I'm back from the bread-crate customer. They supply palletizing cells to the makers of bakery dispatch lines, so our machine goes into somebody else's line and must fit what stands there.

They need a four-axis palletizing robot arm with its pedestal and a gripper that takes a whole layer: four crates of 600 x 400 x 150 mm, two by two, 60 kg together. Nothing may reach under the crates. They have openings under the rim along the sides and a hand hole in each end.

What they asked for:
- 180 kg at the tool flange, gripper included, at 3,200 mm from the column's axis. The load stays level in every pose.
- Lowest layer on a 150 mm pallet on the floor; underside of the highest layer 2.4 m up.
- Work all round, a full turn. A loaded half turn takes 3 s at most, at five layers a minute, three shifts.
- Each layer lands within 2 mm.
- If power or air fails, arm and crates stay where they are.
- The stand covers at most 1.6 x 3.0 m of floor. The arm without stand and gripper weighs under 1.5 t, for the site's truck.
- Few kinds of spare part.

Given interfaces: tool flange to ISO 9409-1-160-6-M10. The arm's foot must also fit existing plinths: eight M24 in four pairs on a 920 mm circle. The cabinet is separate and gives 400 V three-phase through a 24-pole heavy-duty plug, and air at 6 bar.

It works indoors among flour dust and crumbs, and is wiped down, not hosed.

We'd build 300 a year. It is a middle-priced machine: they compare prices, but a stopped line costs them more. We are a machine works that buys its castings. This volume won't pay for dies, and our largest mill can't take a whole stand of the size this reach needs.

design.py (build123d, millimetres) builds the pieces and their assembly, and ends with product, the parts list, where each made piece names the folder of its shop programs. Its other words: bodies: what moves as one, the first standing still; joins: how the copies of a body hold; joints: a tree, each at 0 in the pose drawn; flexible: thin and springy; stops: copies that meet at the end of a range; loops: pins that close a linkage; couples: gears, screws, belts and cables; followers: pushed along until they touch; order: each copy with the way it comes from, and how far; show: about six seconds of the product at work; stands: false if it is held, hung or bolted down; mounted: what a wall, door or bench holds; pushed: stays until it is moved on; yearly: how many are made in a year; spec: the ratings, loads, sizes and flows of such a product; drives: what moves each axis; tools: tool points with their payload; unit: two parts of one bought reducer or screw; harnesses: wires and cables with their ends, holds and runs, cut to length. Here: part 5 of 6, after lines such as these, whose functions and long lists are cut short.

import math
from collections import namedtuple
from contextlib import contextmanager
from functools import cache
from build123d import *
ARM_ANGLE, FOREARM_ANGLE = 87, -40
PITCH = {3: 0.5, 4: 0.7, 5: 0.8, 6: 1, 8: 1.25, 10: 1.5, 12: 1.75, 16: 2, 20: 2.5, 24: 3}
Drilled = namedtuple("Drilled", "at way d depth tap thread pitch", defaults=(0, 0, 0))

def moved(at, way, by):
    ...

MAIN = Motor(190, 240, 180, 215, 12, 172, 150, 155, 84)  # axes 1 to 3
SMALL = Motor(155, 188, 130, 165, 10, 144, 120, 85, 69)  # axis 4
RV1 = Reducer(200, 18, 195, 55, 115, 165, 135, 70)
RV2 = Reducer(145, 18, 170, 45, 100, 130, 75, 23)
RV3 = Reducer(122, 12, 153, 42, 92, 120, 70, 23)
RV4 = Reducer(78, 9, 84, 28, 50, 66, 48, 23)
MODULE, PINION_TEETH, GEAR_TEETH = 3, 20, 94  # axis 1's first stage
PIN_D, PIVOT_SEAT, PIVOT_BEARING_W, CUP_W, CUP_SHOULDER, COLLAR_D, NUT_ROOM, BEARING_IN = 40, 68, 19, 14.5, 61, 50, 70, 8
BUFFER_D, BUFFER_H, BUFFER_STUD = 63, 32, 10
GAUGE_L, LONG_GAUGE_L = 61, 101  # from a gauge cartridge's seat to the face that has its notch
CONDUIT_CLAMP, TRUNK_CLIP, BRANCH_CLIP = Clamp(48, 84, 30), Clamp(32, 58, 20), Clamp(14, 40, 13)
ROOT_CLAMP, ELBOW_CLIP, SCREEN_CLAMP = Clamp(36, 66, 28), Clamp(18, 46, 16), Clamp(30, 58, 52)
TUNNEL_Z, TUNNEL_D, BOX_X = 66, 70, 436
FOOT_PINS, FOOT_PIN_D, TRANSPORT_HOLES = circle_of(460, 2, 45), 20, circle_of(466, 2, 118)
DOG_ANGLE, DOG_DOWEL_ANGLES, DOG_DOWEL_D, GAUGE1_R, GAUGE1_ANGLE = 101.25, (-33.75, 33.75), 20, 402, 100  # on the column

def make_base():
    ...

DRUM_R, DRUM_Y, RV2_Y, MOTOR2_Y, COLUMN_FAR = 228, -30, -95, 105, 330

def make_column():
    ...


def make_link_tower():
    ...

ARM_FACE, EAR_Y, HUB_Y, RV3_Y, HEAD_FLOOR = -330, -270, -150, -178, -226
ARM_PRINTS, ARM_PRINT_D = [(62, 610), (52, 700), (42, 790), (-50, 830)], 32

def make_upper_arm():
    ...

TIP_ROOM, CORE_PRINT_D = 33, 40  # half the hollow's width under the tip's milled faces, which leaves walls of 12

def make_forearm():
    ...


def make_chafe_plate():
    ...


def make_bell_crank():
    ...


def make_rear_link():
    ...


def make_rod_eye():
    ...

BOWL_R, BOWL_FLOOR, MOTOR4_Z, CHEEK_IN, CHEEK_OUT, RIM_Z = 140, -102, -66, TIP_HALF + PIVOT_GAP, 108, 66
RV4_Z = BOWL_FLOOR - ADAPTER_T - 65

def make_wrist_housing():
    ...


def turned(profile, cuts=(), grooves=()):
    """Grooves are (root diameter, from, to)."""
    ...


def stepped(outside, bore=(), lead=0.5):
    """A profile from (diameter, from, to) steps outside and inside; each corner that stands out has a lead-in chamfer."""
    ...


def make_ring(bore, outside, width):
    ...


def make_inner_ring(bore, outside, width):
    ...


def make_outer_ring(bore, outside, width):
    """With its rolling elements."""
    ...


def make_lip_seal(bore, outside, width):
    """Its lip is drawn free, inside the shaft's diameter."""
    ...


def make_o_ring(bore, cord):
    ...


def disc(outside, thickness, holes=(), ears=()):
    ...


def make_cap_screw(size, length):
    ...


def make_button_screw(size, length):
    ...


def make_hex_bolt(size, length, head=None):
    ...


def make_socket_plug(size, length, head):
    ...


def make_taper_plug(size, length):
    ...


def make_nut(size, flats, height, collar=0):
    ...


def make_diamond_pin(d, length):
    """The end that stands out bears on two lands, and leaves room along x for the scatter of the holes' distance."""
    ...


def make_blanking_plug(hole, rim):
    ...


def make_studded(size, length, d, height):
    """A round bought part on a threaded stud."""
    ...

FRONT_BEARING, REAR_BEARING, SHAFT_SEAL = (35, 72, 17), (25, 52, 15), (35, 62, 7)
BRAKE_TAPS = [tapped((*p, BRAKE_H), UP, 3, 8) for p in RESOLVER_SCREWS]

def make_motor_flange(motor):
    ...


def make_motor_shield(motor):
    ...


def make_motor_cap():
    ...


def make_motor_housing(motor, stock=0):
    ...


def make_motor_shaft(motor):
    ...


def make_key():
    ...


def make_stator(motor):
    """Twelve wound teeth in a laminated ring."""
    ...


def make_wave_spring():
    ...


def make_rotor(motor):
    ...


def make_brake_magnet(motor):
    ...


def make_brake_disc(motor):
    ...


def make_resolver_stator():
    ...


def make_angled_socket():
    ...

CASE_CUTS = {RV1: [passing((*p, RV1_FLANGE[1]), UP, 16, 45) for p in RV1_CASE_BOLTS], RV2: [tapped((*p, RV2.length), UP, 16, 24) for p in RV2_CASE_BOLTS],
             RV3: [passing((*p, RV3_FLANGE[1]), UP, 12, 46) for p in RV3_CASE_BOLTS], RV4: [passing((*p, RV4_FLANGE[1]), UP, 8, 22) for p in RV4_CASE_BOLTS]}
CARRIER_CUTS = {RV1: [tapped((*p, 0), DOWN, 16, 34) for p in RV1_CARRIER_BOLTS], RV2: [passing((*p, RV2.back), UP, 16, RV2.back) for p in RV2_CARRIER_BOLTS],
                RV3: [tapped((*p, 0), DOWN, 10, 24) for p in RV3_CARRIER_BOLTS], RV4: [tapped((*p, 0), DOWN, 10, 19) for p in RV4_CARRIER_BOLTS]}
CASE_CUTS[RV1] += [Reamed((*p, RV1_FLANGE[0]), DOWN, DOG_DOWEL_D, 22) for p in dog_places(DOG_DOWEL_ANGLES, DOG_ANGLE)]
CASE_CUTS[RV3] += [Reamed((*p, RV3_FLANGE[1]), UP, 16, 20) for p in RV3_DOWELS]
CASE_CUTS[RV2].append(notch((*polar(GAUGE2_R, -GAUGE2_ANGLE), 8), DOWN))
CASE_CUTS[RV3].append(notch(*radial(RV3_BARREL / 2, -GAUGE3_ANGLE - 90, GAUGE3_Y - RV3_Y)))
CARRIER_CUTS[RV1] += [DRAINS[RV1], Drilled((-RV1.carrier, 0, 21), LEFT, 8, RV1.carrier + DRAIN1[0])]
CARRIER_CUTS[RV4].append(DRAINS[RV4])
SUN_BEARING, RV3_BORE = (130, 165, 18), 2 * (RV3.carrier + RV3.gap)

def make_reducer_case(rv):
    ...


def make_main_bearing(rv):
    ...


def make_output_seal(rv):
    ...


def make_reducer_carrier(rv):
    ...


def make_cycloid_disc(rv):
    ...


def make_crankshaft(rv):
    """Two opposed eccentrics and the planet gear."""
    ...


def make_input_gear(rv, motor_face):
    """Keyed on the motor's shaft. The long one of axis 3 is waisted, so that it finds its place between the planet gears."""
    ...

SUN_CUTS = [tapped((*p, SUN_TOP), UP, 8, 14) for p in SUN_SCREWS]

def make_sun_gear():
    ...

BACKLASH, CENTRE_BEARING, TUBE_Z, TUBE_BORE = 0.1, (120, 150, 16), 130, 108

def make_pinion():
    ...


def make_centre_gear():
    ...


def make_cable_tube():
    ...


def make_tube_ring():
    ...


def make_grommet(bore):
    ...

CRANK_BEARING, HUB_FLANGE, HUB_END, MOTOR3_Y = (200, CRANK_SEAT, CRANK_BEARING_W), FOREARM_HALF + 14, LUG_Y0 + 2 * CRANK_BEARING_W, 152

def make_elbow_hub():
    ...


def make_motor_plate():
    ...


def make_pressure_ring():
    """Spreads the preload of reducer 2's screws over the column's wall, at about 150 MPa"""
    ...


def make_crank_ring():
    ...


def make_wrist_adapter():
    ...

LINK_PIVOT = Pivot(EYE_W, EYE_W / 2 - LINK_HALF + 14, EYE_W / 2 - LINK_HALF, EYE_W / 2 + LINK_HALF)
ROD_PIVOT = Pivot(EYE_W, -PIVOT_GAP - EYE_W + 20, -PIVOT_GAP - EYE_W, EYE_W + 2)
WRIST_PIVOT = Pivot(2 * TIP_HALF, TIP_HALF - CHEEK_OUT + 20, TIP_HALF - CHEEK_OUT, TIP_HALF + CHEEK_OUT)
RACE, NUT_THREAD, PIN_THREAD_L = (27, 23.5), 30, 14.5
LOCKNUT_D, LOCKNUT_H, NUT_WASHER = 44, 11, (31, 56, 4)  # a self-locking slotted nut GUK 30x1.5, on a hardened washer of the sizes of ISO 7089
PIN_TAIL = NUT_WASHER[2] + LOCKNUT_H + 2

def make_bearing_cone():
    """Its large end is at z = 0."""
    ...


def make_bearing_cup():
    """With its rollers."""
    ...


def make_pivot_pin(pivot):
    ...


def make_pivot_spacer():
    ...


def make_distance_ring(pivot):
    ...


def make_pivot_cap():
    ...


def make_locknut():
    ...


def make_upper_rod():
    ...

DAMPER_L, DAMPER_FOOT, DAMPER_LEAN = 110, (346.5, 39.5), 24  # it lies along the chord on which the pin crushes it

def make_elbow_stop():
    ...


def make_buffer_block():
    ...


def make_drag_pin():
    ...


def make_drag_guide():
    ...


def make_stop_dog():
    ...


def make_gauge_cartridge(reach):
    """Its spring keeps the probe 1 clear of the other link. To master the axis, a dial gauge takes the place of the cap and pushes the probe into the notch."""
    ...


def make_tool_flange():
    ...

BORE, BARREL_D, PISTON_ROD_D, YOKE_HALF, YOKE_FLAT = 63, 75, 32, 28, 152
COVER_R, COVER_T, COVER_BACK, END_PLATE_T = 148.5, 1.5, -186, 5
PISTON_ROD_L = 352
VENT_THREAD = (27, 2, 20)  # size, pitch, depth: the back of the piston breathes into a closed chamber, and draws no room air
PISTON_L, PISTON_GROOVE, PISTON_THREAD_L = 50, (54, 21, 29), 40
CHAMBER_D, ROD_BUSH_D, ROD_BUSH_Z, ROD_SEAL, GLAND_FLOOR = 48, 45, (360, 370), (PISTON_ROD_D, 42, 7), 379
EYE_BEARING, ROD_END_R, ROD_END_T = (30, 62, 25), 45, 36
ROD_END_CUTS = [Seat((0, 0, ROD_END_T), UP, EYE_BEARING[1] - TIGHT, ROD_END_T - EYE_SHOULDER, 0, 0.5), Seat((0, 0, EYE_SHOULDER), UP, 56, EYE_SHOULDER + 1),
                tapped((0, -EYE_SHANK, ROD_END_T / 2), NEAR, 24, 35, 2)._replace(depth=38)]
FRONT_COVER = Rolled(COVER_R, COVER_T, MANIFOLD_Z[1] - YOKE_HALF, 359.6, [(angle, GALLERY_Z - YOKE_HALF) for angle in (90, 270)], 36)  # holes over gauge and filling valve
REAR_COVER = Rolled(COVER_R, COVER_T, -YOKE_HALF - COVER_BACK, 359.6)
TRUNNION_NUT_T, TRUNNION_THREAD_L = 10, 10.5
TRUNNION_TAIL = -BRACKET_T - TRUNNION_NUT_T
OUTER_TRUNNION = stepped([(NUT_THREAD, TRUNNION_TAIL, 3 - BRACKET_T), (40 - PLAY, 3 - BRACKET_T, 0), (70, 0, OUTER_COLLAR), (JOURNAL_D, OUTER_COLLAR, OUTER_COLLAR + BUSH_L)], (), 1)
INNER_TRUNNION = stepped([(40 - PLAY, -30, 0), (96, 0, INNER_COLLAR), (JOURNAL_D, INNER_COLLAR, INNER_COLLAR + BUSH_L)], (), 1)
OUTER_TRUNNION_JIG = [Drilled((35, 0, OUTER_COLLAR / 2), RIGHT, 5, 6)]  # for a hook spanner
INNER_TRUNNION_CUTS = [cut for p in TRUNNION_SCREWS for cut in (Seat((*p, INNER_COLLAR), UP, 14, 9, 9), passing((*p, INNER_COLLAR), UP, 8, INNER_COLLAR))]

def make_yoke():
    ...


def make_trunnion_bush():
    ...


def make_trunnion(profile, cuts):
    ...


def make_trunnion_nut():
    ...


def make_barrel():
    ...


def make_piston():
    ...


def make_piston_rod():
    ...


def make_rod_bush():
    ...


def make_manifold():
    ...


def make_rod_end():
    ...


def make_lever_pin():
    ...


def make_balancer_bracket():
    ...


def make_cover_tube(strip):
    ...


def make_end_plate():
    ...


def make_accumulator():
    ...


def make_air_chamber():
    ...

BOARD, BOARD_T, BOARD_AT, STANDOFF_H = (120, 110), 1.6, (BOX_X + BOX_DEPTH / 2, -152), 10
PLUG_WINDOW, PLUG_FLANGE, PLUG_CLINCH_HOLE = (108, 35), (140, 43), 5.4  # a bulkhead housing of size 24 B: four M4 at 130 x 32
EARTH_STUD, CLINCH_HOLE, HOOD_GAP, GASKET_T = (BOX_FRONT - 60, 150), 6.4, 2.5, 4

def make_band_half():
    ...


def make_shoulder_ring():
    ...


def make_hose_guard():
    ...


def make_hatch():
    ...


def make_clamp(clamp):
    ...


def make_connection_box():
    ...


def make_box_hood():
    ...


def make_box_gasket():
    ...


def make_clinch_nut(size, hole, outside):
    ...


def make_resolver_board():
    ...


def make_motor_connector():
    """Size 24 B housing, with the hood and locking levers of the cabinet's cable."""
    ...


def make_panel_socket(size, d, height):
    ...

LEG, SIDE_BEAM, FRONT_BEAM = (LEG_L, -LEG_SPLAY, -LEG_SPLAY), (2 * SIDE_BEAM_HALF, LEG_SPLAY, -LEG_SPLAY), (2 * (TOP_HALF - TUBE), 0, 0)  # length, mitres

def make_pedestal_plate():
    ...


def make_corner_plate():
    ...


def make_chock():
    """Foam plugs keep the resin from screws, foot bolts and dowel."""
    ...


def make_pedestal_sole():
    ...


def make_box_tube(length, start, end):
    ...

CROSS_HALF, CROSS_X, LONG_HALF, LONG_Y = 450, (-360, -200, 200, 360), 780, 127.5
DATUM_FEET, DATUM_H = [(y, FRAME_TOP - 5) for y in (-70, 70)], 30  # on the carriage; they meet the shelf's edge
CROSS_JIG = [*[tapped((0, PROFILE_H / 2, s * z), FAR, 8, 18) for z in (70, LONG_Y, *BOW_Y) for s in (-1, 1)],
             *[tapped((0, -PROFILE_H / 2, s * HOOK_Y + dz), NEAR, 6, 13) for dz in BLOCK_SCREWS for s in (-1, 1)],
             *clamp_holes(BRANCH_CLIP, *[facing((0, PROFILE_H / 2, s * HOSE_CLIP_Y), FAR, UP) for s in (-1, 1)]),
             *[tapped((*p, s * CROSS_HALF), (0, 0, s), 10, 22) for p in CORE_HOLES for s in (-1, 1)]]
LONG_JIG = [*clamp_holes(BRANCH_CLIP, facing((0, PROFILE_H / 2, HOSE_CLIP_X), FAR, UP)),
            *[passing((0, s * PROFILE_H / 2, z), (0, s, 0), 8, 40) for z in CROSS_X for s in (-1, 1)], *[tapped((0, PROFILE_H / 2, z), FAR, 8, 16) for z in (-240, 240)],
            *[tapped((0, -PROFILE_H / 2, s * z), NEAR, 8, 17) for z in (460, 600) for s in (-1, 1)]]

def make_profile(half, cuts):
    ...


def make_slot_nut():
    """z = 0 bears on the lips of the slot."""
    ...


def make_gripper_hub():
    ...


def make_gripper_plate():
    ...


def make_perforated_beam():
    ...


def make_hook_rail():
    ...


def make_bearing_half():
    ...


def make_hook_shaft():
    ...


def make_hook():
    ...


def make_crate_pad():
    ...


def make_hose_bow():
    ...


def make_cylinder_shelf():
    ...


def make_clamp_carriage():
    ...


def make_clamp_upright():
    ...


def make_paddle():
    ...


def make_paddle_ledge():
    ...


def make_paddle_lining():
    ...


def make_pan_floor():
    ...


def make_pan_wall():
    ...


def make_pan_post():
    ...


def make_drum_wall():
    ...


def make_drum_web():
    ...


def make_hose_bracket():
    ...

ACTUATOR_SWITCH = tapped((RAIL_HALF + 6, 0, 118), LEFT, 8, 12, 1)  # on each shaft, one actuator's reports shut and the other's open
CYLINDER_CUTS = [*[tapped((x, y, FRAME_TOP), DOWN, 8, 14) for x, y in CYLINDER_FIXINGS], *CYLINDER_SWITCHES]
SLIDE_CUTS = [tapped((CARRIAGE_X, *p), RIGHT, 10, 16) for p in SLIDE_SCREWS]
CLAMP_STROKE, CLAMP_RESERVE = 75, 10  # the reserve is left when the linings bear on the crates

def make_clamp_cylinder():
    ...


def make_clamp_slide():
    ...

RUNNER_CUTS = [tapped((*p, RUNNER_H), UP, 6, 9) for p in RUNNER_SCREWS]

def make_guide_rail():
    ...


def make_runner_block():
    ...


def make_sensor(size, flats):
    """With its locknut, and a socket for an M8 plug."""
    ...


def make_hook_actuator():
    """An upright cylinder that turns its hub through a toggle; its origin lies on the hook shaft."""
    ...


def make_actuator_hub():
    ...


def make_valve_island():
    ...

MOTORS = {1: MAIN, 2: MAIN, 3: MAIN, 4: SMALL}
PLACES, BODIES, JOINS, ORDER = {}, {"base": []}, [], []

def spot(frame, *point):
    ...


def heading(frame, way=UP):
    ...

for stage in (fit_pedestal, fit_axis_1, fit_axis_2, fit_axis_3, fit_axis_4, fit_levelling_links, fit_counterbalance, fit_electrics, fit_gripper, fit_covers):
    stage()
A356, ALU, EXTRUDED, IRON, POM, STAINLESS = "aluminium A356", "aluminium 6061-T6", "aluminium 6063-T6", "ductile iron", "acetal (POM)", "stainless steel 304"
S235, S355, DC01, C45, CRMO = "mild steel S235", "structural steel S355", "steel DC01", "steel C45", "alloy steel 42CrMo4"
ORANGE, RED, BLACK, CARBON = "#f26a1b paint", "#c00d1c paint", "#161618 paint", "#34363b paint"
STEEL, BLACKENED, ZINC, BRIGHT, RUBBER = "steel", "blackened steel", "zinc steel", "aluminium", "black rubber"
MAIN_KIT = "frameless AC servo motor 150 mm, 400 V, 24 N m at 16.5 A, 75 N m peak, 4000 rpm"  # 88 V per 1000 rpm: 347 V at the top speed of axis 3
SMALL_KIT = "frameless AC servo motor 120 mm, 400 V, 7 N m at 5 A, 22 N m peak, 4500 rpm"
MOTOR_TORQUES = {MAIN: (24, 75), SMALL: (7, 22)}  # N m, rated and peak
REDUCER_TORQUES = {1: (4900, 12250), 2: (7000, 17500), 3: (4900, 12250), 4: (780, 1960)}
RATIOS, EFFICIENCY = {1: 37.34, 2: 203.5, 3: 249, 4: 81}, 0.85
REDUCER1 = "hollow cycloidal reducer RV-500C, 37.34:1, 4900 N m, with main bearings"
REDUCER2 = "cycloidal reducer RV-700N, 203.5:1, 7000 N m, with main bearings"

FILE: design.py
REDUCER3 = "cycloidal reducer of size 500, 249:1, 4900 N m, with main bearings"
REDUCER4 = "cycloidal reducer RV-80E, 81:1, 780 N m, with main bearings"
BRAKE = "spring-applied twin-disc holding brake 24 V 28 W, 60 N m"  # 12200 N m on axis 2: it holds the loaded arm without the counterbalance
WRIST_BRAKE, RESOLVER = "spring-applied holding brake 24 V 22 W, 32 N m", "frameless resolver size 21, ratio 0.5"
CYLINDER = "pneumatic cylinder, bore 50, stroke 75, with self-aligning rod plate and spring-applied rod lock of 1400 N"
SWIVEL = "pneumatic swivel actuator with toggle, 12 N m at 6 bar; shut, it is locked past dead centre and holds 200 N m"


def thread(outside, size, pitch, z0, z1):
    return {"male": outside, "d": size, "pitch": pitch, "from": [0, 0, z0], "to": [0, 0, z1]}


def male(size, length, pitch=None):
    return [thread(True, size, pitch or PITCH[size], 0, -length)]


def pin_thread(pivot):
    return [thread(True, NUT_THREAD, 1.5, pivot.nut - PIN_TAIL, pivot.nut - PIN_TAIL + PIN_THREAD_L)]


def female(cuts):
    return [{"male": False, "d": c.tap, "pitch": c.pitch, "from": c.at, "to": moved(c.at, c.way, -c.thread)} for c in cuts if isinstance(c, Drilled) and c.tap]


def made(name, material, finish, threads=None):
    return {"folder": name.lower().replace(" ", "_"), "material": material, "finish": finish, **({"threads": threads} if threads else {})}


def bought(what, finish=None, grams=None, threads=None):
    return {key: value for key, value in (("bought", what), ("finish", finish), ("grams", grams), ("threads", threads)) if value}


def seal(what):
    return {"bought": what, "material": "rubber NBR", "finish": RUBBER}


def hinge(name, on, moves, frame, way, **more):
    return {"name": name, "type": "hinge", "on": on, "moves": moves, "at": spot(frame), "axis": heading(frame, way), **more}


def slide(name, on, moves, frame, way, travel):
    return {"name": name, "type": "slide", "on": on, "moves": moves, "at": spot(frame), "axis": heading(frame, way), "range": travel}


def drive(axis, speed):
    """What the motor gives through its gearing, or the reducer bears if that is less."""
    ratio = RATIOS[axis] * (GEAR_TEETH / PINION_TEETH if axis == 1 else 1)
    rated, peak = (min(round(torque * ratio * EFFICIENCY, -1), most) for torque, most in zip(MOTOR_TORQUES[MOTORS[axis]], REDUCER_TORQUES[axis]))
    size, number = ("Wrist", 1) if axis == 4 else ("Main", axis)
    return {"joint": f"axis {axis}", "by": [f"{size} stator-{number}", f"{size} rotor-{number}"], "rated": rated, "peak": peak, "speed": speed, "brake": True}


FOLD = ARM_ANGLE - FOREARM_ANGLE
HOOKS_OPEN, CLAMP_OPEN = 20, CLAMP_STROKE - CLAMP_RESERVE
GRIP = {f"{part} {k}": 0 for part in ("hooks", "clamp") for k in (1, 2)}
RELEASE = {f"{part} {k}": value for part, value in (("hooks", HOOKS_OPEN), ("clamp", CLAMP_OPEN)) for k in (1, 2)}

if __name__ == "__main__":
    def copies(name, shape):
        return [frame * shape for frame in PLACES[name]]

    assembly = Compound(children=[
        *copies("Pedestal plate", make_pedestal_plate()),  # Pedestal plate
        *copies("Side beam", make_box_tube(*SIDE_BEAM)),  # Side beam
        *copies("Front beam", make_box_tube(*FRONT_BEAM)),  # Front beam
        *copies("Pedestal leg", make_box_tube(*LEG)),  # Pedestal leg
        *copies("Pedestal sole", make_pedestal_sole()),  # Pedestal sole
        *copies("Corner plate", make_corner_plate()),  # Corner plate
        *copies("Base", make_base()),  # Base
        *copies("Column", make_column()),  # Column
        *copies("Link tower", make_link_tower()),  # Link tower
        *copies("Upper arm", make_upper_arm()),  # Upper arm
        *copies("Bell crank", make_bell_crank()),  # Bell crank
        *copies("Rear link", make_rear_link()),  # Rear link
        *copies("Rod eye", make_rod_eye()),  # Rod eye
        *copies("Wrist housing", make_wrist_housing()),  # Wrist housing
        *copies("Forearm", make_forearm()),  # Forearm
        *copies("Upper rod", make_upper_rod()),  # Upper rod
        *copies("Band half", make_band_half()),  # Band half
        *copies("Shoulder ring", make_shoulder_ring()),  # Shoulder ring
        *copies("Hose guard", make_hose_guard()),  # Hose guard
        *copies("Hatch", make_hatch()),  # Hatch
        *copies("Cable tube", make_cable_tube()),  # Cable tube
        *copies("Centre gear", make_centre_gear()),  # Centre gear
        *copies("Pinion", make_pinion()),  # Pinion
        *copies("Elbow hub", make_elbow_hub()),  # Elbow hub
        *copies("Motor plate", make_motor_plate()),  # Motor plate
        *copies("Wrist adapter", make_wrist_adapter()),  # Wrist adapter
        *copies("Chafe plate", make_chafe_plate()),  # Chafe plate
        *copies("Crank ring", make_crank_ring()),  # Crank ring
        *copies("Tool flange", make_tool_flange()),  # Tool flange
        *copies("Main motor flange", make_motor_flange(MAIN)),  # Main motor flange
        *copies("Main motor housing", make_motor_housing(MAIN)),  # Main motor housing
        *copies("Main motor shield", make_motor_shield(MAIN)),  # Main motor shield
        *copies("Main motor shaft", make_motor_shaft(MAIN)),  # Main motor shaft
        *copies("Main stator", make_stator(MAIN)),  # Main stator
        *copies("Main rotor", make_rotor(MAIN)),  # Main rotor
        *copies("Wrist motor flange", make_motor_flange(SMALL)),  # Wrist motor flange
        *copies("Wrist motor housing", make_motor_housing(SMALL)),  # Wrist motor housing
        *copies("Wrist motor shield", make_motor_shield(SMALL)),  # Wrist motor shield
        *copies("Wrist motor shaft", make_motor_shaft(SMALL)),  # Wrist motor shaft
        *copies("Wrist stator", make_stator(SMALL)),  # Wrist stator
        *copies("Wrist rotor", make_rotor(SMALL)),  # Wrist rotor
        *copies("Motor cap", make_motor_cap()),  # Motor cap
        *copies("Link pin", make_pivot_pin(LINK_PIVOT)),  # Link pin
        *copies("Rod pin", make_pivot_pin(ROD_PIVOT)),  # Rod pin
        *copies("Wrist pin", make_pivot_pin(WRIST_PIVOT)),  # Wrist pin
        *copies("Pivot spacer", make_pivot_spacer()),  # Pivot spacer
        *copies("Distance ring", make_distance_ring(WRIST_PIVOT)),  # Distance ring
        *copies("Pivot cap", make_pivot_cap()),  # Pivot cap
        *copies("Short distance ring", make_distance_ring(LINK_PIVOT)),  # Short distance ring
        *copies("Elbow stop", make_elbow_stop()),  # Elbow stop
        *copies("Buffer block", make_buffer_block()),  # Buffer block
        *copies("Stop dog", make_stop_dog()),  # Stop dog
        *copies("Drag guide", make_drag_guide()),  # Drag guide
        *copies("Drag pin", make_drag_pin()),  # Drag pin
        *copies("Rod bush", make_rod_bush()),  # Rod bush
        *copies("Yoke", make_yoke()),  # Yoke
        *copies("Trunnion nut", make_trunnion_nut()),  # Trunnion nut
        *copies("Outer trunnion", make_trunnion(OUTER_TRUNNION, OUTER_TRUNNION_JIG)),  # Outer trunnion
        *copies("Inner trunnion", make_trunnion(INNER_TRUNNION, INNER_TRUNNION_CUTS)),  # Inner trunnion
        *copies("Barrel", make_barrel()),  # Barrel
        *copies("Piston", make_piston()),  # Piston
        *copies("Piston rod", make_piston_rod()),  # Piston rod
        *copies("Manifold", make_manifold()),  # Manifold
        *copies("Rod end", make_rod_end()),  # Rod end
        *copies("Lever pin", make_lever_pin()),  # Lever pin
        *copies("Balancer bracket", make_balancer_bracket()),  # Balancer bracket
        *copies("Front cover", make_cover_tube(FRONT_COVER)),  # Front cover
        *copies("Rear cover", make_cover_tube(REAR_COVER)),  # Rear cover
        *copies("End plate", make_end_plate()),  # End plate
        *copies("Conduit clamp", make_clamp(CONDUIT_CLAMP)),  # Conduit clamp
        *copies("Trunk clip", make_clamp(TRUNK_CLIP)),  # Trunk clip
        *copies("Branch clip", make_clamp(BRANCH_CLIP)),  # Branch clip
        *copies("Root clamp", make_clamp(ROOT_CLAMP)),  # Root clamp
        *copies("Elbow clip", make_clamp(ELBOW_CLIP)),  # Elbow clip
        *copies("Screen clamp", make_clamp(SCREEN_CLAMP)),  # Screen clamp
        *copies("Connection box", make_connection_box()),  # Connection box
        *copies("Box hood", make_box_hood()),  # Box hood
        *copies("Resolver board", make_resolver_board()),  # Resolver board
        *copies("Gripper hub", make_gripper_hub()),  # Gripper hub
        *copies("Gripper plate", make_gripper_plate()),  # Gripper plate
        *copies("Cross profile", make_profile(CROSS_HALF, CROSS_JIG)),  # Cross profile
        *copies("Long profile", make_profile(LONG_HALF, LONG_JIG)),  # Long profile
        *copies("Perforated beam", make_perforated_beam()),  # Perforated beam
        *copies("Hook rail", make_hook_rail()),  # Hook rail
        *copies("Cylinder shelf", make_cylinder_shelf()),  # Cylinder shelf
        *copies("Clamp carriage", make_clamp_carriage()),  # Clamp carriage
        *copies("Clamp upright", make_clamp_upright()),  # Clamp upright
        *copies("Pan post", make_pan_post()),  # Pan post
        *copies("Bearing half", make_bearing_half()),  # Bearing half
        *copies("Hose bow", make_hose_bow()),  # Hose bow
        *copies("Hook shaft", make_hook_shaft()),  # Hook shaft
        *copies("Hook", make_hook()),  # Hook
        *copies("Crate pad", make_crate_pad()),  # Crate pad
        *copies("Paddle", make_paddle()),  # Paddle
        *copies("Pan floor", make_pan_floor()),  # Pan floor
        *copies("Pan wall", make_pan_wall()),  # Pan wall
        *copies("Hose bracket", make_hose_bracket()),  # Hose bracket
        *copies("Drum wall", make_drum_wall()),  # Drum wall
        *copies("Drum web", make_drum_web()),  # Drum web
        *copies("Paddle ledge", make_paddle_ledge()),  # Paddle ledge
        *copies("Pressure ring", make_pressure_ring()),  # Pressure ring
        *copies("Reducer 1 case", make_reducer_case(RV1)),  # Reducer 1 case
        *copies("Reducer 1 seal", make_output_seal(RV1)),  # Reducer 1 seal
        *copies("Reducer 1 bearing", make_main_bearing(RV1)),  # Reducer 1 bearing
        *copies("Reducer 1 carrier", make_reducer_carrier(RV1)),  # Reducer 1 carrier
        *copies("Reducer 1 crankshaft", make_crankshaft(RV1)),  # Reducer 1 crankshaft

        *copies("Reducer 1 disc", make_cycloid_disc(RV1)),  # Reducer 1 disc
        *copies("Reducer 1 input", make_sun_gear()),  # Reducer 1 input
        *copies("Reducer 1 input bearing", make_ring(*SUN_BEARING)),  # Reducer 1 input bearing
        *copies("Reducer 2 case", make_reducer_case(RV2)),  # Reducer 2 case
        *copies("Reducer 2 seal", make_output_seal(RV2)),  # Reducer 2 seal
        *copies("Reducer 2 bearing", make_main_bearing(RV2)),  # Reducer 2 bearing
        *copies("Reducer 2 carrier", make_reducer_carrier(RV2)),  # Reducer 2 carrier
        *copies("Reducer 2 crankshaft", make_crankshaft(RV2)),  # Reducer 2 crankshaft
        *copies("Reducer 2 disc", make_cycloid_disc(RV2)),  # Reducer 2 disc
        *copies("Reducer 2 input", make_input_gear(RV2, MOTOR2_Y - RV2_Y)),  # Reducer 2 input
        *copies("Reducer 3 case", make_reducer_case(RV3)),  # Reducer 3 case
        *copies("Reducer 3 seal", make_output_seal(RV3)),  # Reducer 3 seal
        *copies("Reducer 3 bearing", make_main_bearing(RV3)),  # Reducer 3 bearing
        *copies("Reducer 3 carrier", make_reducer_carrier(RV3)),  # Reducer 3 carrier
        *copies("Reducer 3 crankshaft", make_crankshaft(RV3)),  # Reducer 3 crankshaft
        *copies("Reducer 3 disc", make_cycloid_disc(RV3)),  # Reducer 3 disc
        *copies("Reducer 3 input", make_input_gear(RV3, MOTOR3_Y - RV3_Y)),  # Reducer 3 input
        *copies("Reducer 4 case", make_reducer_case(RV4)),  # Reducer 4 case
        *copies("Reducer 4 seal", make_output_seal(RV4)),  # Reducer 4 seal
        *copies("Reducer 4 bearing", make_main_bearing(RV4)),  # Reducer 4 bearing
        *copies("Reducer 4 carrier", make_reducer_carrier(RV4)),  # Reducer 4 carrier
        *copies("Reducer 4 crankshaft", make_crankshaft(RV4)),  # Reducer 4 crankshaft
        *copies("Reducer 4 disc", make_cycloid_disc(RV4)),  # Reducer 4 disc
        *copies("Reducer 4 input", make_input_gear(RV4, MOTOR4_Z - RV4_Z)),  # Reducer 4 input
        *copies("Front bearing inner", make_inner_ring(*FRONT_BEARING)),  # Front bearing inner
        *copies("Front bearing outer", make_outer_ring(*FRONT_BEARING)),  # Front bearing outer
        *copies("Rear bearing inner", make_inner_ring(*REAR_BEARING)),  # Rear bearing inner
        *copies("Rear bearing outer", make_outer_ring(*REAR_BEARING)),  # Rear bearing outer
        *copies("Centre bearing inner", make_inner_ring(*CENTRE_BEARING)),  # Centre bearing inner
        *copies("Centre bearing outer", make_outer_ring(*CENTRE_BEARING)),  # Centre bearing outer
        *copies("Crank bearing inner", make_inner_ring(*CRANK_BEARING)),  # Crank bearing inner
        *copies("Crank bearing outer", make_outer_ring(*CRANK_BEARING)),  # Crank bearing outer
        *copies("Pivot bearing inner", make_bearing_cone()),  # Pivot bearing inner
        *copies("Pivot bearing outer", make_bearing_cup()),  # Pivot bearing outer
        *copies("Eye bearing inner", make_inner_ring(*EYE_BEARING)),  # Eye bearing inner
        *copies("Eye bearing outer", make_outer_ring(*EYE_BEARING)),  # Eye bearing outer
        *copies("Motor seal", make_lip_seal(*SHAFT_SEAL)),  # Motor seal
        *copies("Tube seal", make_lip_seal(CENTRE_BEARING[0], 2 * RV1.hollow, 12)),  # Tube seal
        *copies("Pivot seal", make_lip_seal(COLLAR_D, PIVOT_SEAT, 7)),  # Pivot seal
        *copies("Rod seal", make_lip_seal(*ROD_SEAL)),  # Rod seal
        *copies("Rod wiper", make_lip_seal(PISTON_ROD_D, 42, END_PLATE_T)),  # Rod wiper
        *copies("Piston seal", make_ring(54, BORE + 1.4, 7.8)),  # Piston seal
        *copies("Barrel seal", make_o_ring(64, 3)),  # Barrel seal
        *copies("Brake magnet", make_brake_magnet(MAIN)),  # Brake magnet
        *copies("Brake disc", make_brake_disc(MAIN)),  # Brake disc
        *copies("Wrist brake magnet", make_brake_magnet(SMALL)),  # Wrist brake magnet
        *copies("Wrist brake disc", make_brake_disc(SMALL)),  # Wrist brake disc
        *copies("Resolver stator", make_resolver_stator()),  # Resolver stator
        *copies("Resolver rotor", make_ring(17, 32, 20)),  # Resolver rotor
        *copies("Power socket", make_angled_socket()),  # Power socket
        *copies("Resolver socket", make_angled_socket()),  # Resolver socket
        *copies("Key", make_key()),  # Key
        *copies("Locknut", make_locknut()),  # Locknut
        *copies("Dowel", turned(stepped([(10, 0, 20)]))),  # Dowel
        *copies("Oil plug", make_hex_bolt(16, 12, (22, 8))),  # Oil plug
        *copies("Buffer", make_studded(BUFFER_STUD, 12, BUFFER_D, BUFFER_H)),  # Buffer
        *copies("Crash damper", make_studded(BUFFER_STUD, 12, BUFFER_D, DAMPER_L)),  # Crash damper
        *copies("Accumulator", make_accumulator()),  # Accumulator
        *copies("Air chamber", make_air_chamber()),  # Air chamber
        *copies("Pressure gauge", make_studded(12, 10, 40, 26)),  # Pressure gauge
        *copies("Filling valve", make_hex_bolt(12, 10, (19, 26))),  # Filling valve
        *copies("Relief valve", make_hex_bolt(12, 10, (22, 45))),  # Relief valve
        *copies("Drain valve", make_hex_bolt(12, 10, (17, 20))),  # Drain valve
        *copies("Trunnion bush", make_trunnion_bush()),  # Trunnion bush
        *copies("Gauge cartridge", make_gauge_cartridge(GAUGE_L)),  # Gauge cartridge
        *copies("Long gauge cartridge", make_gauge_cartridge(LONG_GAUGE_L)),  # Long gauge cartridge
        *copies("Motor connector", make_motor_connector()),  # Motor connector
        *copies("Data socket", make_panel_socket(20, 30, 26)),  # Data socket
        *copies("Valve socket", make_panel_socket(16, 22, 18)),  # Valve socket
        *copies("Air union", make_panel_socket(16, 24, 22)),  # Air union
        *copies("Panel nut M20", make_nut(20, 26, 5)),  # Panel nut M20
        *copies("Panel nut M16", make_nut(16, 22, 5)),  # Panel nut M16
        *copies("Standoff", disc(4.2, STANDOFF_H, [(3, [(0, 0)])])),  # Standoff
        *copies("Clamp cylinder", make_clamp_cylinder()),  # Clamp cylinder
        *copies("Clamp slide", make_clamp_slide()),  # Clamp slide
        *copies("Hook actuator", make_hook_actuator()),  # Hook actuator
        *copies("Actuator hub", make_actuator_hub()),  # Actuator hub
        *copies("Valve island", make_valve_island()),  # Valve island
        *copies("Guide rail", make_guide_rail()),  # Guide rail
        *copies("Runner block", make_runner_block()),  # Runner block
        *copies("Limit switch", make_sensor(8, 13)),  # Limit switch
        *copies("Cylinder switch", make_sensor(8, 13)),  # Cylinder switch
        *copies("Crate sensor", make_sensor(12, 17)),  # Crate sensor
        *copies("Datum foot", make_hex_bolt(8, 13, (13, DATUM_H))),  # Datum foot
        *copies("Washer M24", disc(44, 4, [(25, [(0, 0)])])),  # Washer M24
        *copies("Washer M20", disc(37, 3, [(21, [(0, 0)])])),  # Washer M20
        *copies("Tie rod M8x600", turned(stepped([(8, -600, 0)]))),  # Tie rod M8x600
        *copies("Tie rod M12x375", turned(stepped([(12, -375, 0)]))),  # Tie rod M12x375
        *copies("Tube ring", make_tube_ring()),  # Tube ring
        *copies("Wave spring", make_wave_spring()),  # Wave spring
        *copies("Tie screw M6x180", make_cap_screw(6, 180)),  # Tie screw M6x180
        *copies("Tie screw M6x110", make_cap_screw(6, 110)),  # Tie screw M6x110
        *copies("Wide washer M6", disc(18, 1.6, [(6.4, [(0, 0)])])),  # Wide washer M6
        *copies("Washer M8", disc(16, 1.6, [(8.4, [(0, 0)])])),  # Washer M8
        *copies("Hard washer M10", disc(20, 2, [(10.5, [(0, 0)])])),  # Hard washer M10
        *copies("Hard washer M30", make_ring(*NUT_WASHER)),  # Hard washer M30
        *copies("Screw M20x60", make_cap_screw(20, 60)),  # Screw M20x60
        *copies("Grommet", make_grommet(TUBE_BORE)),  # Grommet
        *copies("Small grommet", make_grommet(TUNNEL_D)),  # Small grommet
        *copies("O-ring 127x2", make_o_ring(127, 2)),  # O-ring 127x2
        *copies("O-ring 177x2", make_o_ring(177, 2)),  # O-ring 177x2
        *copies("O-ring 200x2", make_o_ring(200, 2)),  # O-ring 200x2
        *copies("O-ring 265x2", make_o_ring(265, 2)),  # O-ring 265x2
        *copies("O-ring 275x2", make_o_ring(275, 2)),  # O-ring 275x2
        *copies("O-ring 474x4", make_o_ring(474, 4)),  # O-ring 474x4
        *copies("Nyloc nut M6", make_nut(6, 10, 5.2, 1.8)),  # Nyloc nut M6
        *copies("Nyloc nut M8", make_nut(8, 13, 6.8, 2.4)),  # Nyloc nut M8
        *copies("Nyloc nut M12", make_nut(12, 18, 10.8, 3.6)),  # Nyloc nut M12
        *copies("Nut M6", make_nut(6, 10, 5.2)),  # Nut M6
        *copies("Earth stud", turned([(0, 0), (3, 0), (3, 19.4), (2.4, 20), (0, 20)])),  # Earth stud
        *copies("Clinch nut", make_clinch_nut(5, CLINCH_HOLE, 8.7)),  # Clinch nut
        *copies("Clinch nut M4", make_clinch_nut(4, PLUG_CLINCH_HOLE, 7.9)),  # Clinch nut M4
        *copies("Bracket dowel", turned(stepped([(16, 0, 40)], (), 1.6))),  # Bracket dowel
        *copies("Buffer dowel", turned(stepped([(16, 0, 40)], (), 1.6))),  # Buffer dowel
        *copies("Elbow dowel", make_diamond_pin(16, 40)),  # Elbow dowel
        *copies("Diamond pin 10", make_diamond_pin(10, 20)),  # Diamond pin 10
        *copies("Diamond pin 16", make_diamond_pin(16, 40)),  # Diamond pin 16
        *copies("Diamond pin 20", make_diamond_pin(20, 40)),  # Diamond pin 20
        *copies("Foot dowel", turned(stepped([(FOOT_PIN_D, 0, 40)], (), 2))),  # Foot dowel
        *copies("Dog dowel", turned(stepped([(DOG_DOWEL_D, 0, 40)], (), 2))),  # Dog dowel
        *copies("Wrist oil plug", make_socket_plug(10, 8, 14)),  # Wrist oil plug
        *copies("Elbow oil plug", make_taper_plug(8, 8)),  # Elbow oil plug
        *copies("Core plug", make_blanking_plug(CORE_PRINT_D, 3)),  # Core plug
        *copies("Cell plug", make_blanking_plug(ARM_PRINT_D, 1.5)),  # Cell plug
        *copies("Slot nut", make_slot_nut()),  # Slot nut
        *copies("Paddle lining", make_paddle_lining()),  # Paddle lining
        *copies("Box gasket", make_box_gasket()),  # Box gasket
        *copies("Chock", make_chock()),  # Chock
        *copies("Bolt M16x120", make_hex_bolt(16, 120)),  # Bolt M16x120
        *copies("Bolt M20x35", make_hex_bolt(20, 35)),  # Bolt M20x35
        *copies("Bolt M20x55", make_hex_bolt(20, 55)),  # Bolt M20x55
        *copies("Bolt M24x70", make_hex_bolt(24, 70)),  # Bolt M24x70
        *copies("Button screw M5x8", make_button_screw(5, 8)),  # Button screw M5x8
        *copies("Button screw M6x12", make_button_screw(6, 12)),  # Button screw M6x12
        *copies("Button screw M6x16", make_button_screw(6, 16)),  # Button screw M6x16
        *copies("Painted screw M10x60", make_cap_screw(10, 60)),  # Painted screw M10x60
        *copies("Painted screw M12x160", make_cap_screw(12, 160)),  # Painted screw M12x160
        *copies("Screw M3x8", make_cap_screw(3, 8)),  # Screw M3x8
        *copies("Screw M4x8", make_cap_screw(4, 8)),  # Screw M4x8
        *copies("Screw M4x12", make_cap_screw(4, 12)),  # Screw M4x12
        *copies("Screw M5x55", make_cap_screw(5, 55)),  # Screw M5x55
        *copies("Screw M5x60", make_cap_screw(5, 60)),  # Screw M5x60
        *copies("Screw M6x20", make_cap_screw(6, 20)),  # Screw M6x20
        *copies("Screw M6x22", make_cap_screw(6, 22)),  # Screw M6x22
        *copies("Screw M6x65", make_cap_screw(6, 65)),  # Screw M6x65
        *copies("Screw M8x16", make_cap_screw(8, 16)),  # Screw M8x16
        *copies("Screw M8x20", make_cap_screw(8, 20)),  # Screw M8x20
        *copies("Screw M8x25", make_cap_screw(8, 25)),  # Screw M8x25
        *copies("Screw M8x30", make_cap_screw(8, 30)),  # Screw M8x30
        *copies("Screw M8x45", make_cap_screw(8, 45)),  # Screw M8x45
        *copies("Screw M8x100", make_cap_screw(8, 100)),  # Screw M8x100
        *copies("Screw M10x25", make_cap_screw(10, 25)),  # Screw M10x25
        *copies("Screw M10x30", make_cap_screw(10, 30)),  # Screw M10x30
        *copies("Screw M10x35", make_cap_screw(10, 35)),  # Screw M10x35
        *copies("Screw M10x90", make_cap_screw(10, 90)),  # Screw M10x90
        *copies("Screw M12x30", make_cap_screw(12, 30)),  # Screw M12x30
        *copies("Screw M12x40", make_cap_screw(12, 40)),  # Screw M12x40
        *copies("Screw M16x55", make_cap_screw(16, 55)),  # Screw M16x55
        *copies("Screw M16x60", make_cap_screw(16, 60)),  # Screw M16x60
        *copies("Screw M16x75", make_cap_screw(16, 75)),  # Screw M16x75
        *copies("Screw M16x100", make_cap_screw(16, 100)),  # Screw M16x100
        *copies("Screw M16x140", make_cap_screw(16, 140)),  # Screw M16x140
        *copies("Screw M16x160", make_cap_screw(16, 160)),  # Screw M16x160
    ])

product = {
    "name": "Four-axis palletizing robot, 180 kg, with pedestal and crate gripper",
    "yearly": 300,
    "pieces": {
        "Pedestal plate": made("Pedestal plate", S235, RED),
        "Side beam": made("Side beam", S235, RED),
        "Front beam": made("Front beam", S235, RED),
        "Pedestal leg": made("Pedestal leg", S235, RED),
        "Pedestal sole": made("Pedestal sole", S235, RED),
        "Base": made("Base", IRON, ORANGE),
        "Column": made("Column", A356, ORANGE),
        "Link tower": made("Link tower", A356, ORANGE),
        "Upper arm": made("Upper arm", A356, ORANGE),
        "Bell crank": made("Bell crank", A356, ORANGE),
        "Rear link": made("Rear link", A356, ORANGE),
        "Rod eye": made("Rod eye", A356, ORANGE),
        "Wrist housing": made("Wrist housing", A356, ORANGE),
        "Forearm": made("Forearm", A356, CARBON),
        "Upper rod": made("Upper rod", ALU, CARBON),
        "Band half": made("Band half", DC01, BLACK),
        "Shoulder ring": made("Shoulder ring", DC01, BLACK),
        "Hose guard": made("Hose guard", DC01, BLACK),
        "Hatch": made("Hatch", DC01, BLACK),
        "Cable tube": made("Cable tube", C45, BLACKENED),
        "Centre gear": made("Centre gear", CRMO, STEEL),
        "Pinion": made("Pinion", CRMO, STEEL),
        "Elbow hub": made("Elbow hub", IRON, CARBON),
        "Motor plate": made("Motor plate", ALU, BLACK),
        "Wrist adapter": made("Wrist adapter", ALU, BRIGHT),
        "Chafe plate": made("Chafe plate", DC01, CARBON),
        "Crank ring": made("Crank ring", S235, ZINC),
        "Tool flange": made("Tool flange", C45, STEEL),
        "Main motor flange": made("Main motor flange", ALU, BLACK),
        "Main motor housing": made("Main motor housing", EXTRUDED, BLACK),
        "Main motor shield": made("Main motor shield", ALU, BLACK),
        "Main motor shaft": made("Main motor shaft", CRMO, STEEL),
        "Main stator": bought(MAIN_KIT, "copper", 7600),
        "Main rotor": bought(MAIN_KIT, STEEL, 4000),
        "Wrist motor flange": made("Wrist motor flange", ALU, BLACK),
        "Wrist motor housing": made("Wrist motor housing", EXTRUDED, BLACK),
        "Wrist motor shield": made("Wrist motor shield", ALU, BLACK),
        "Wrist motor shaft": made("Wrist motor shaft", CRMO, STEEL),
        "Wrist stator": bought(SMALL_KIT, "copper", 2200),
        "Wrist rotor": bought(SMALL_KIT, STEEL, 850),
        "Motor cap": made("Motor cap", A356, BLACK),
        "Link pin": made("Link pin", CRMO, ORANGE, pin_thread(LINK_PIVOT)),
        "Rod pin": made("Rod pin", CRMO, ORANGE, pin_thread(ROD_PIVOT)),
        "Wrist pin": made("Wrist pin", CRMO, ORANGE, pin_thread(WRIST_PIVOT)),
        "Pivot spacer": made("Pivot spacer", C45, BLACKENED),
        "Distance ring": made("Distance ring", C45, BLACKENED),
        "Pivot cap": made("Pivot cap", ALU, ORANGE),
        "Short distance ring": made("Short distance ring", C45, BLACKENED),
        "Elbow stop": made("Elbow stop", CRMO, BLACKENED),
        "Buffer block": made("Buffer block", ALU, CARBON),
        "Stop dog": made("Stop dog", S355, BLACKENED),
        "Drag guide": made("Drag guide", S355, BLACKENED),
        "Drag pin": made("Drag pin", CRMO, BLACKENED),
        "Rod bush": made("Rod bush", "phosphor bronze", "bronze"),
        "Yoke": made("Yoke", ALU, BLACK),
        "Trunnion nut": made("Trunnion nut", C45, BLACKENED, [thread(False, NUT_THREAD, 1.5, 0, TRUNNION_NUT_T)]),
        "Outer trunnion": made("Outer trunnion", CRMO, BLACKENED, [thread(True, NUT_THREAD, 1.5, TRUNNION_TAIL, TRUNNION_TAIL + TRUNNION_THREAD_L)]),
        "Inner trunnion": made("Inner trunnion", CRMO, BLACKENED),
        "Barrel": made("Barrel", S355, STEEL),
        "Piston": made("Piston", "cast iron", STEEL, [thread(False, 24, 2, PISTON_L, PISTON_L - PISTON_THREAD_L)]),
        "Piston rod": made("Piston rod", CRMO, "chrome", [thread(True, 24, 2, 0, -36), thread(True, 24, 2, PISTON_ROD_L, PISTON_ROD_L + 32)]),
        "Manifold": made("Manifold", "aluminium 7075-T6", BRIGHT),
        "Rod end": made("Rod end", C45, BLACKENED, female(ROD_END_CUTS)),
        "Lever pin": made("Lever pin", CRMO, BLACKENED),
        "Balancer bracket": made("Balancer bracket", S355, ORANGE),
        "Front cover": made("Front cover", DC01, BLACK),
        "Rear cover": made("Rear cover", DC01, BLACK),
        "End plate": made("End plate", S235, BLACK),
        "Conduit clamp": bought("hinged conduit clamp, size 36, polyamide", "black plastic", 50),
        "Trunk clip": bought("hinged cable clamp 32 mm, polyamide", "grey plastic", 30),
        "Branch clip": bought("hinged cable clamp 14 mm, polyamide", "grey plastic", 18),
        "Root clamp": bought("hinged cable clamp 36 mm, polyamide", "grey plastic", 42),
        "Elbow clip": bought("hinged cable clamp 18 mm, polyamide", "grey plastic", 22),
        "Screen clamp": bought("hinged EMC screen clamp 30 mm on a foot, tinned aluminium", BRIGHT, 170),
        "Connection box": made("Connection box", DC01, BLACK),
        "Box hood": made("Box hood", DC01, BLACK),
        "Resolver board": made("Resolver board", "FR4", "green plastic"),
        "Gripper hub": made("Gripper hub", ALU, BRIGHT),
        "Gripper plate": made("Gripper plate", ALU, BRIGHT),
        "Cross profile": made("Cross profile", EXTRUDED, BRIGHT),
        "Long profile": made("Long profile", EXTRUDED, BRIGHT),
        "Perforated beam": made("Perforated beam", ALU, BRIGHT),
        "Hook rail": made("Hook rail", ALU, BRIGHT),
        "Cylinder shelf": made("Cylinder shelf", ALU, BRIGHT),
        "Clamp carriage": made("Clamp carriage", ALU, BRIGHT),
        "Clamp upright": made("Clamp upright", ALU, BRIGHT),
        "Pan post": made("Pan post", ALU, BRIGHT),
        "Bearing half": made("Bearing half", POM, "black plastic"),
        "Hose bow": made("Hose bow", POM, "black plastic"),
        "Hook shaft": made("Hook shaft", STAINLESS, "stainless steel"),
        "Hook": made("Hook", STAINLESS, "stainless steel"),
        "Crate pad": made("Crate pad", STAINLESS, "stainless steel"),
        "Paddle": made("Paddle", STAINLESS, "stainless steel"),
        "Pan floor": made("Pan floor", STAINLESS, "stainless steel"),
        "Pan wall": made("Pan wall", STAINLESS, "stainless steel"),
        "Hose bracket": made("Hose bracket", STAINLESS, "stainless steel"),
        "Drum wall": made("Drum wall", STAINLESS, "stainless steel"),
        "Drum web": made("Drum web", STAINLESS, "stainless steel"),
        "Paddle ledge": made("Paddle ledge", STAINLESS, "stainless steel"),
        "Pressure ring": made("Pressure ring", C45, BLACKENED),
        "Corner plate": made("Corner plate", S235, RED),
        "Reducer 1 case": bought(REDUCER1, STEEL, 62000),
        "Reducer 1 seal": bought(REDUCER1, RUBBER, 400),
        "Reducer 1 bearing": bought(REDUCER1, STEEL, 3300),
        "Reducer 1 carrier": bought(REDUCER1, STEEL, 50000, female(CARRIER_CUTS[RV1])),
        "Reducer 1 crankshaft": bought(REDUCER1, STEEL, 2900),
        "Reducer 1 disc": bought(REDUCER1, BLACKENED, 11500),
        "Reducer 1 input": bought(REDUCER1, STEEL, 2300, female(SUN_CUTS)),
        "Reducer 1 input bearing": bought(REDUCER1, STEEL, 930),
        "Reducer 2 case": bought(REDUCER2, STEEL, 45000, female(CASE_CUTS[RV2])),
        "Reducer 2 seal": bought(REDUCER2, RUBBER, 300),
        "Reducer 2 bearing": bought(REDUCER2, STEEL, 2400),
        "Reducer 2 carrier": bought(REDUCER2, STEEL, 33000, female(CARRIER_CUTS[RV2])),
        "Reducer 2 crankshaft": bought(REDUCER2, STEEL, 1900),
        "Reducer 2 disc": bought(REDUCER2, BLACKENED, 6500),
        "Reducer 2 input": bought(REDUCER2, STEEL, 450),
        "Reducer 3 case": bought(REDUCER3, ORANGE, 19000),
        "Reducer 3 seal": bought(REDUCER3, RUBBER, 200),
        "Reducer 3 bearing": bought(REDUCER3, STEEL, 900),
        "Reducer 3 carrier": bought(REDUCER3, STEEL, 19000, female(CARRIER_CUTS[RV3])),
        "Reducer 3 crankshaft": bought(REDUCER3, STEEL, 1300),
        "Reducer 3 disc": bought(REDUCER3, BLACKENED, 4300),
        "Reducer 3 input": bought(REDUCER3, STEEL, 1300),
        "Reducer 4 case": bought(REDUCER4, STEEL, 4600),
        "Reducer 4 seal": bought(REDUCER4, RUBBER, 80),
        "Reducer 4 bearing": bought(REDUCER4, STEEL, 330),
        "Reducer 4 carrier": bought(REDUCER4, STEEL, 5300, female(CARRIER_CUTS[RV4])),
        "Reducer 4 crankshaft": bought(REDUCER4, STEEL, 400),
        "Reducer 4 disc": bought(REDUCER4, BLACKENED, 700),
        "Reducer 4 input": bought(REDUCER4, STEEL, 400),
        "Front bearing inner": bought("ball bearing 6207-2RS 35x72x17", STEEL),
        "Front bearing outer": bought("ball bearing 6207-2RS 35x72x17", STEEL),
        "Rear bearing inner": bought("BEARING 6205", STEEL),
        "Rear bearing outer": bought("BEARING 6205", STEEL),
        "Centre bearing inner": bought("ball bearing 61824 120x150x16", STEEL),
        "Centre bearing outer": bought("ball bearing 61824 120x150x16", STEEL),
        "Crank bearing inner": bought("ball bearing 61840-2RS 200x250x24", STEEL),
        "Crank bearing outer": bought("ball bearing 61840-2RS 200x250x24", STEEL),
        "Pivot bearing inner": bought("tapered roller bearing 32008 40x68x19", STEEL),
        "Pivot bearing outer": bought("tapered roller bearing 32008 40x68x19", STEEL),
        "Eye bearing inner": bought("sealed spherical roller bearing BS2-2206-2RS 30x62x25", STEEL),
        "Eye bearing outer": bought("sealed spherical roller bearing BS2-2206-2RS 30x62x25", STEEL),
        "Motor seal": seal("radial shaft seal 35x62x7"),
        "Tube seal": seal("radial shaft seal 120x140x12"),
        "Pivot seal": seal("radial shaft seal 50x68x7"),
        "Rod seal": seal("hydraulic rod seal 32x42x7"),
        "Rod wiper": seal("rod wiper 32x42x5"),
        "Piston seal": seal("hydraulic piston seal 63x54x8"),
        "Barrel seal": seal("ORING 64x3"),
        "Brake magnet": bought(BRAKE, BLACKENED, 2200, female(BRAKE_TAPS)),
        "Brake disc": bought(BRAKE, STEEL, 400),
        "Wrist brake magnet": bought(WRIST_BRAKE, BLACKENED, 2200, female(BRAKE_TAPS)),
        "Wrist brake disc": bought(WRIST_BRAKE, STEEL, 250),
        "Resolver stator": bought(RESOLVER, STEEL, 200),
        "Resolver rotor": bought(RESOLVER, "copper", 80),
        "Power socket": bought("M23 angled power socket, 6 poles, 630 V 28 A", ZINC, 110, male(16, 10, 1.5)),
        "Resolver socket": bought("M23 angled signal socket, 12 poles", ZINC, 100, male(16, 10, 1.5)),
        "Key": bought("parallel key DIN 6885 A 8x7x28", STEEL),
        "Locknut": bought("self-locking slotted nut GUK M30x1.5, 44 x 11", ZINC, 60, [thread(False, NUT_THREAD, 1.5, 0, LOCKNUT_H)]),
        "Dowel": bought("ISO2338 10x20"),
        "Oil plug": bought("magnetic oil plug M16x1.5 with sealing ring", ZINC, 40, male(16, 12, 1.5)),
        "Buffer": bought("polyurethane buffer 63x32 with M10 stud", "black plastic", 160, male(BUFFER_STUD, 12)),
        "Crash damper": bought("one-shot crash damper 63x110 with M10 stud: a crush tube, 70 kN over 80 mm", BRIGHT, 380, male(BUFFER_STUD, 12)),
        "Accumulator": bought("hydraulic diaphragm accumulator 0.75 l, 250 bar, nitrogen, with sealing ring", BLACK, 2800, male(18, 12, 1.5)),
        "Air chamber": bought("sealed expansion chamber 1 l, with rolling diaphragm and sealing ring", BLACK, 520, male(VENT_THREAD[0], 16, VENT_THREAD[1])),
        "Pressure gauge": bought("pressure gauge 40 mm, 250 bar, with sealing ring", ZINC, 90, male(12, 10, 1.5)),
        "Filling valve": bought("non-return filling valve M12x1.5, 400 bar, with sealing ring", ZINC, 60, male(12, 10, 1.5)),
        "Relief valve": bought("pressure relief valve M12x1.5, set and sealed at 210 bar, with sealing ring", ZINC, 130, male(12, 10, 1.5)),
        "Drain valve": bought("bleed and drain valve M12x1.5, 400 bar, with sealing ring", ZINC, 40, male(12, 10, 1.5)),
        "Trunnion bush": bought("self-lubricating flanged bronze bush 35x45x40, with graphite plugs", "bronze", 260),
        "Gauge cartridge": bought("mastering gauge cartridge M16x1.5, 60 long, with cap", ZINC, 90, male(16, 20, 1.5)),
        "Long gauge cartridge": bought("mastering gauge cartridge M16x1.5, 100 long, with cap", ZINC, 120, male(16, 20, 1.5)),
        "Motor connector": bought("heavy-duty connector 24 B with hood, 24 poles, 500 V 25 A", "#a9adb5 paint", 900),
        "Data socket": bought("M23 panel socket, 12 poles", ZINC, 60, male(20, 12, 1.5)),
        "Valve socket": bought("M12 panel socket, 5 poles", ZINC, 25, male(16, 12, 1.5)),
        "Air union": bought("bulkhead push-in union for 8 mm hose", "brass", 35, male(16, 12, 1.5)),
        "Panel nut M20": bought("panel nut M20x1.5", ZINC, 10, [thread(False, 20, 1.5, 0, 5)]),
        "Panel nut M16": bought("panel nut M16x1.5", ZINC, 8, [thread(False, 16, 1.5, 0, 5)]),
        "Standoff": bought("STANDOFF M3x10"),
        "Clamp cylinder": bought(CYLINDER, BRIGHT, 2300, female(CYLINDER_CUTS)),
        "Clamp slide": bought(CYLINDER, STEEL, 900, female(SLIDE_CUTS)),

        "Hook actuator": bought(SWIVEL, BRIGHT, 1300, female([ACTUATOR_SWITCH])),
        "Actuator hub": bought(SWIVEL, STEEL, 280),
        "Valve island": bought("valve island: three bistable 5/2 valves, one with a regulator, and a 3/2 valve that frees the rod lock; non-return inlet, pressure switch, six inputs and bus node, 24 V 8 W", "grey plastic", 1300),
        "Guide rail": bought("profile rail, size 25, 220 long", STEEL, 700),
        "Runner block": bought("long ball runner block for a profile rail, size 25", STEEL, 690, female(RUNNER_CUTS)),
        "Limit switch": bought("inductive proximity switch M8x1, 24 V PNP", ZINC, 15, male(8, 10, 1)),
        "Cylinder switch": bought("magnetic piston switch M8x1, 24 V PNP", ZINC, 15, male(8, 10, 1)),
        "Crate sensor": bought("diffuse optical sensor M12x1, range 200, 24 V PNP", ZINC, 25, male(12, 10, 1)),
        "Datum foot": bought("rest foot DIN 6320, 30 high, with M8 stud", BLACKENED, 35, male(8, 13)),
        "Washer M24": bought("ISO7089 M24"),
        "Washer M20": bought("ISO7089 M20"),
        "Tie rod M8x600": bought("ROD M8x600"),
        "Tie rod M12x375": bought("ROD M12x375"),
        "Tube ring": {**bought("snap ring for a 120 mm shaft, 2.4 thick", BLACKENED), "material": "spring steel", "flexible": True},
        "Wave spring": {**bought("wave spring washer for a 52 mm bearing, 41x51x0.5, four waves, 3.7 mm free, 200 N at 2.5", BLACKENED), "material": "spring steel", "flexible": True},
        "Tie screw M6x180": bought("through-bolt M6x180, 8.8, with a socket head", BLACKENED, threads=male(6, 180)),
        "Tie screw M6x110": bought("through-bolt M6x110, 8.8, with a socket head", BLACKENED, threads=male(6, 110)),
        "Wide washer M6": bought("wide washer ISO 7093, size 6", ZINC),
        "Washer M8": bought("ISO7089 M8"),
        "Hard washer M10": bought("hardened washer 10.5x20x2, 300 HV", ORANGE),
        "Hard washer M30": bought("hardened washer 31x56x4, 300 HV", ZINC),
        "Screw M20x60": bought("ISO4762 M20x60", ZINC),
        "Grommet": seal("edge grommet for a 108 mm bore"),
        "Small grommet": seal("edge grommet for a 70 mm bore"),
        "O-ring 127x2": seal("ORING 127x2"),
        "O-ring 177x2": seal("ORING 177x2"),
        "O-ring 200x2": seal("ORING 200x2"),
        "O-ring 265x2": seal("ORING 265x2"),
        "O-ring 275x2": seal("ORING 275x2"),
        "O-ring 474x4": seal("ORING 474x4"),
        "Nyloc nut M6": bought("ISO7040 M6"),
        "Nyloc nut M8": bought("ISO7040 M8"),
        "Nyloc nut M12": bought("ISO7040 M12"),
        "Nut M6": bought("ISO4032 M6"),
        "Earth stud": bought("STUD M6x20"),
        "Clinch nut": bought("CLINCH M5"),
        "Clinch nut M4": bought("CLINCH M4"),
        "Bracket dowel": bought("ISO2338 16x40"),
        "Buffer dowel": bought("ISO2338 16x40"),
        "Elbow dowel": bought("diamond dowel pin 16x40, hardened and ground, shank p6", STEEL),
        "Diamond pin 10": bought("diamond dowel pin 10x20, hardened and ground, shank p6", STEEL),
        "Diamond pin 16": bought("diamond dowel pin 16x40, hardened and ground, shank p6", STEEL),
        "Diamond pin 20": bought("diamond dowel pin 20x40, hardened and ground, shank p6", STEEL),
        "Foot dowel": bought("ISO2338 20x40"),
        "Dog dowel": bought("ISO2338 20x40"),
        "Wrist oil plug": bought("screw plug DIN 908 M10x1 with sealing ring", ZINC, 8, male(10, 8, 1)),
        "Elbow oil plug": bought("taper screw plug DIN 906 M8x1, coated with sealant", ZINC, 2, male(8, 8, 1)),
        "Core plug": seal("blanking plug for a 40 mm hole"),
        "Cell plug": {**seal("orange blanking plug for a 32 mm hole"), "finish": "#f26a1b plastic"},
        "Slot nut": bought("sliding block for a 10 mm T-slot, tapped M6", ZINC, 18, [thread(False, 6, 1, 3.5, -5)]),
        "Paddle lining": seal("self-adhesive rubber strip 40x8, cut to length"),
        "Box gasket": {**bought("self-adhesive foam gasket, 4 mm", RUBBER), "material": "foam"},
        "Chock": {**bought("steel-filled epoxy resin for machine chocks, poured 3 thick", "#c00d1c plastic"), "material": "resin"},
        "Bolt M16x120": bought("ISO4017 M16x120"),
        "Bolt M20x35": bought("ISO4017 M20x35"),
        "Bolt M20x55": bought("ISO4017 M20x55"),
        "Bolt M24x70": bought("ISO4017 M24x70"),
        "Button screw M5x8": bought("ISO7380 M5x8"),
        "Button screw M6x12": bought("ISO7380 M6x12"),
        "Button screw M6x16": bought("ISO7380 M6x16"),
        "Painted screw M10x60": bought("ISO4762 M10x60", ORANGE),
        "Painted screw M12x160": bought("ISO4762 M12x160", ORANGE),
        "Screw M3x8": bought("ISO4762 M3x8"),
        "Screw M4x8": bought("ISO4762 M4x8"),
        "Screw M4x12": bought("ISO4762 M4x12"),
        "Screw M5x55": bought("ISO4762 M5x55"),
        "Screw M5x60": bought("ISO4762 M5x60"),
        "Screw M6x20": bought("ISO4762 M6x20"),
        "Screw M6x22": bought("ISO4762 M6x22"),
        "Screw M6x65": bought("ISO4762 M6x65"),
        "Screw M8x16": bought("ISO4762 M8x16"),
        "Screw M8x20": bought("ISO4762 M8x20"),
        "Screw M8x25": bought("ISO4762 M8x25"),
        "Screw M8x30": bought("ISO4762 M8x30"),
        "Screw M8x45": bought("ISO4762 M8x45"),
        "Screw M8x100": bought("ISO4762 M8x100"),
        "Screw M10x25": bought("ISO4762 M10x25"),
        "Screw M10x30": bought("ISO4762 M10x30"),
        "Screw M10x35": bought("ISO4762 M10x35"),
        "Screw M10x90": bought("ISO4762 M10x90"),
        "Screw M12x30": bought("ISO4762 M12x30"),
        "Screw M12x40": bought("ISO4762 M12x40"),
        "Screw M16x55": bought("ISO4762 M16x55"),
        "Screw M16x60": bought("ISO4762 M16x60"),
        "Screw M16x75": bought("ISO4762 M16x75"),
        "Screw M16x100": bought("ISO4762 M16x100"),
        "Screw M16x140": bought("ISO4762 M16x140"),
        "Screw M16x160": bought("ISO4762 M16x160"),
    },
    "bodies": BODIES,
    "joins": JOINS,
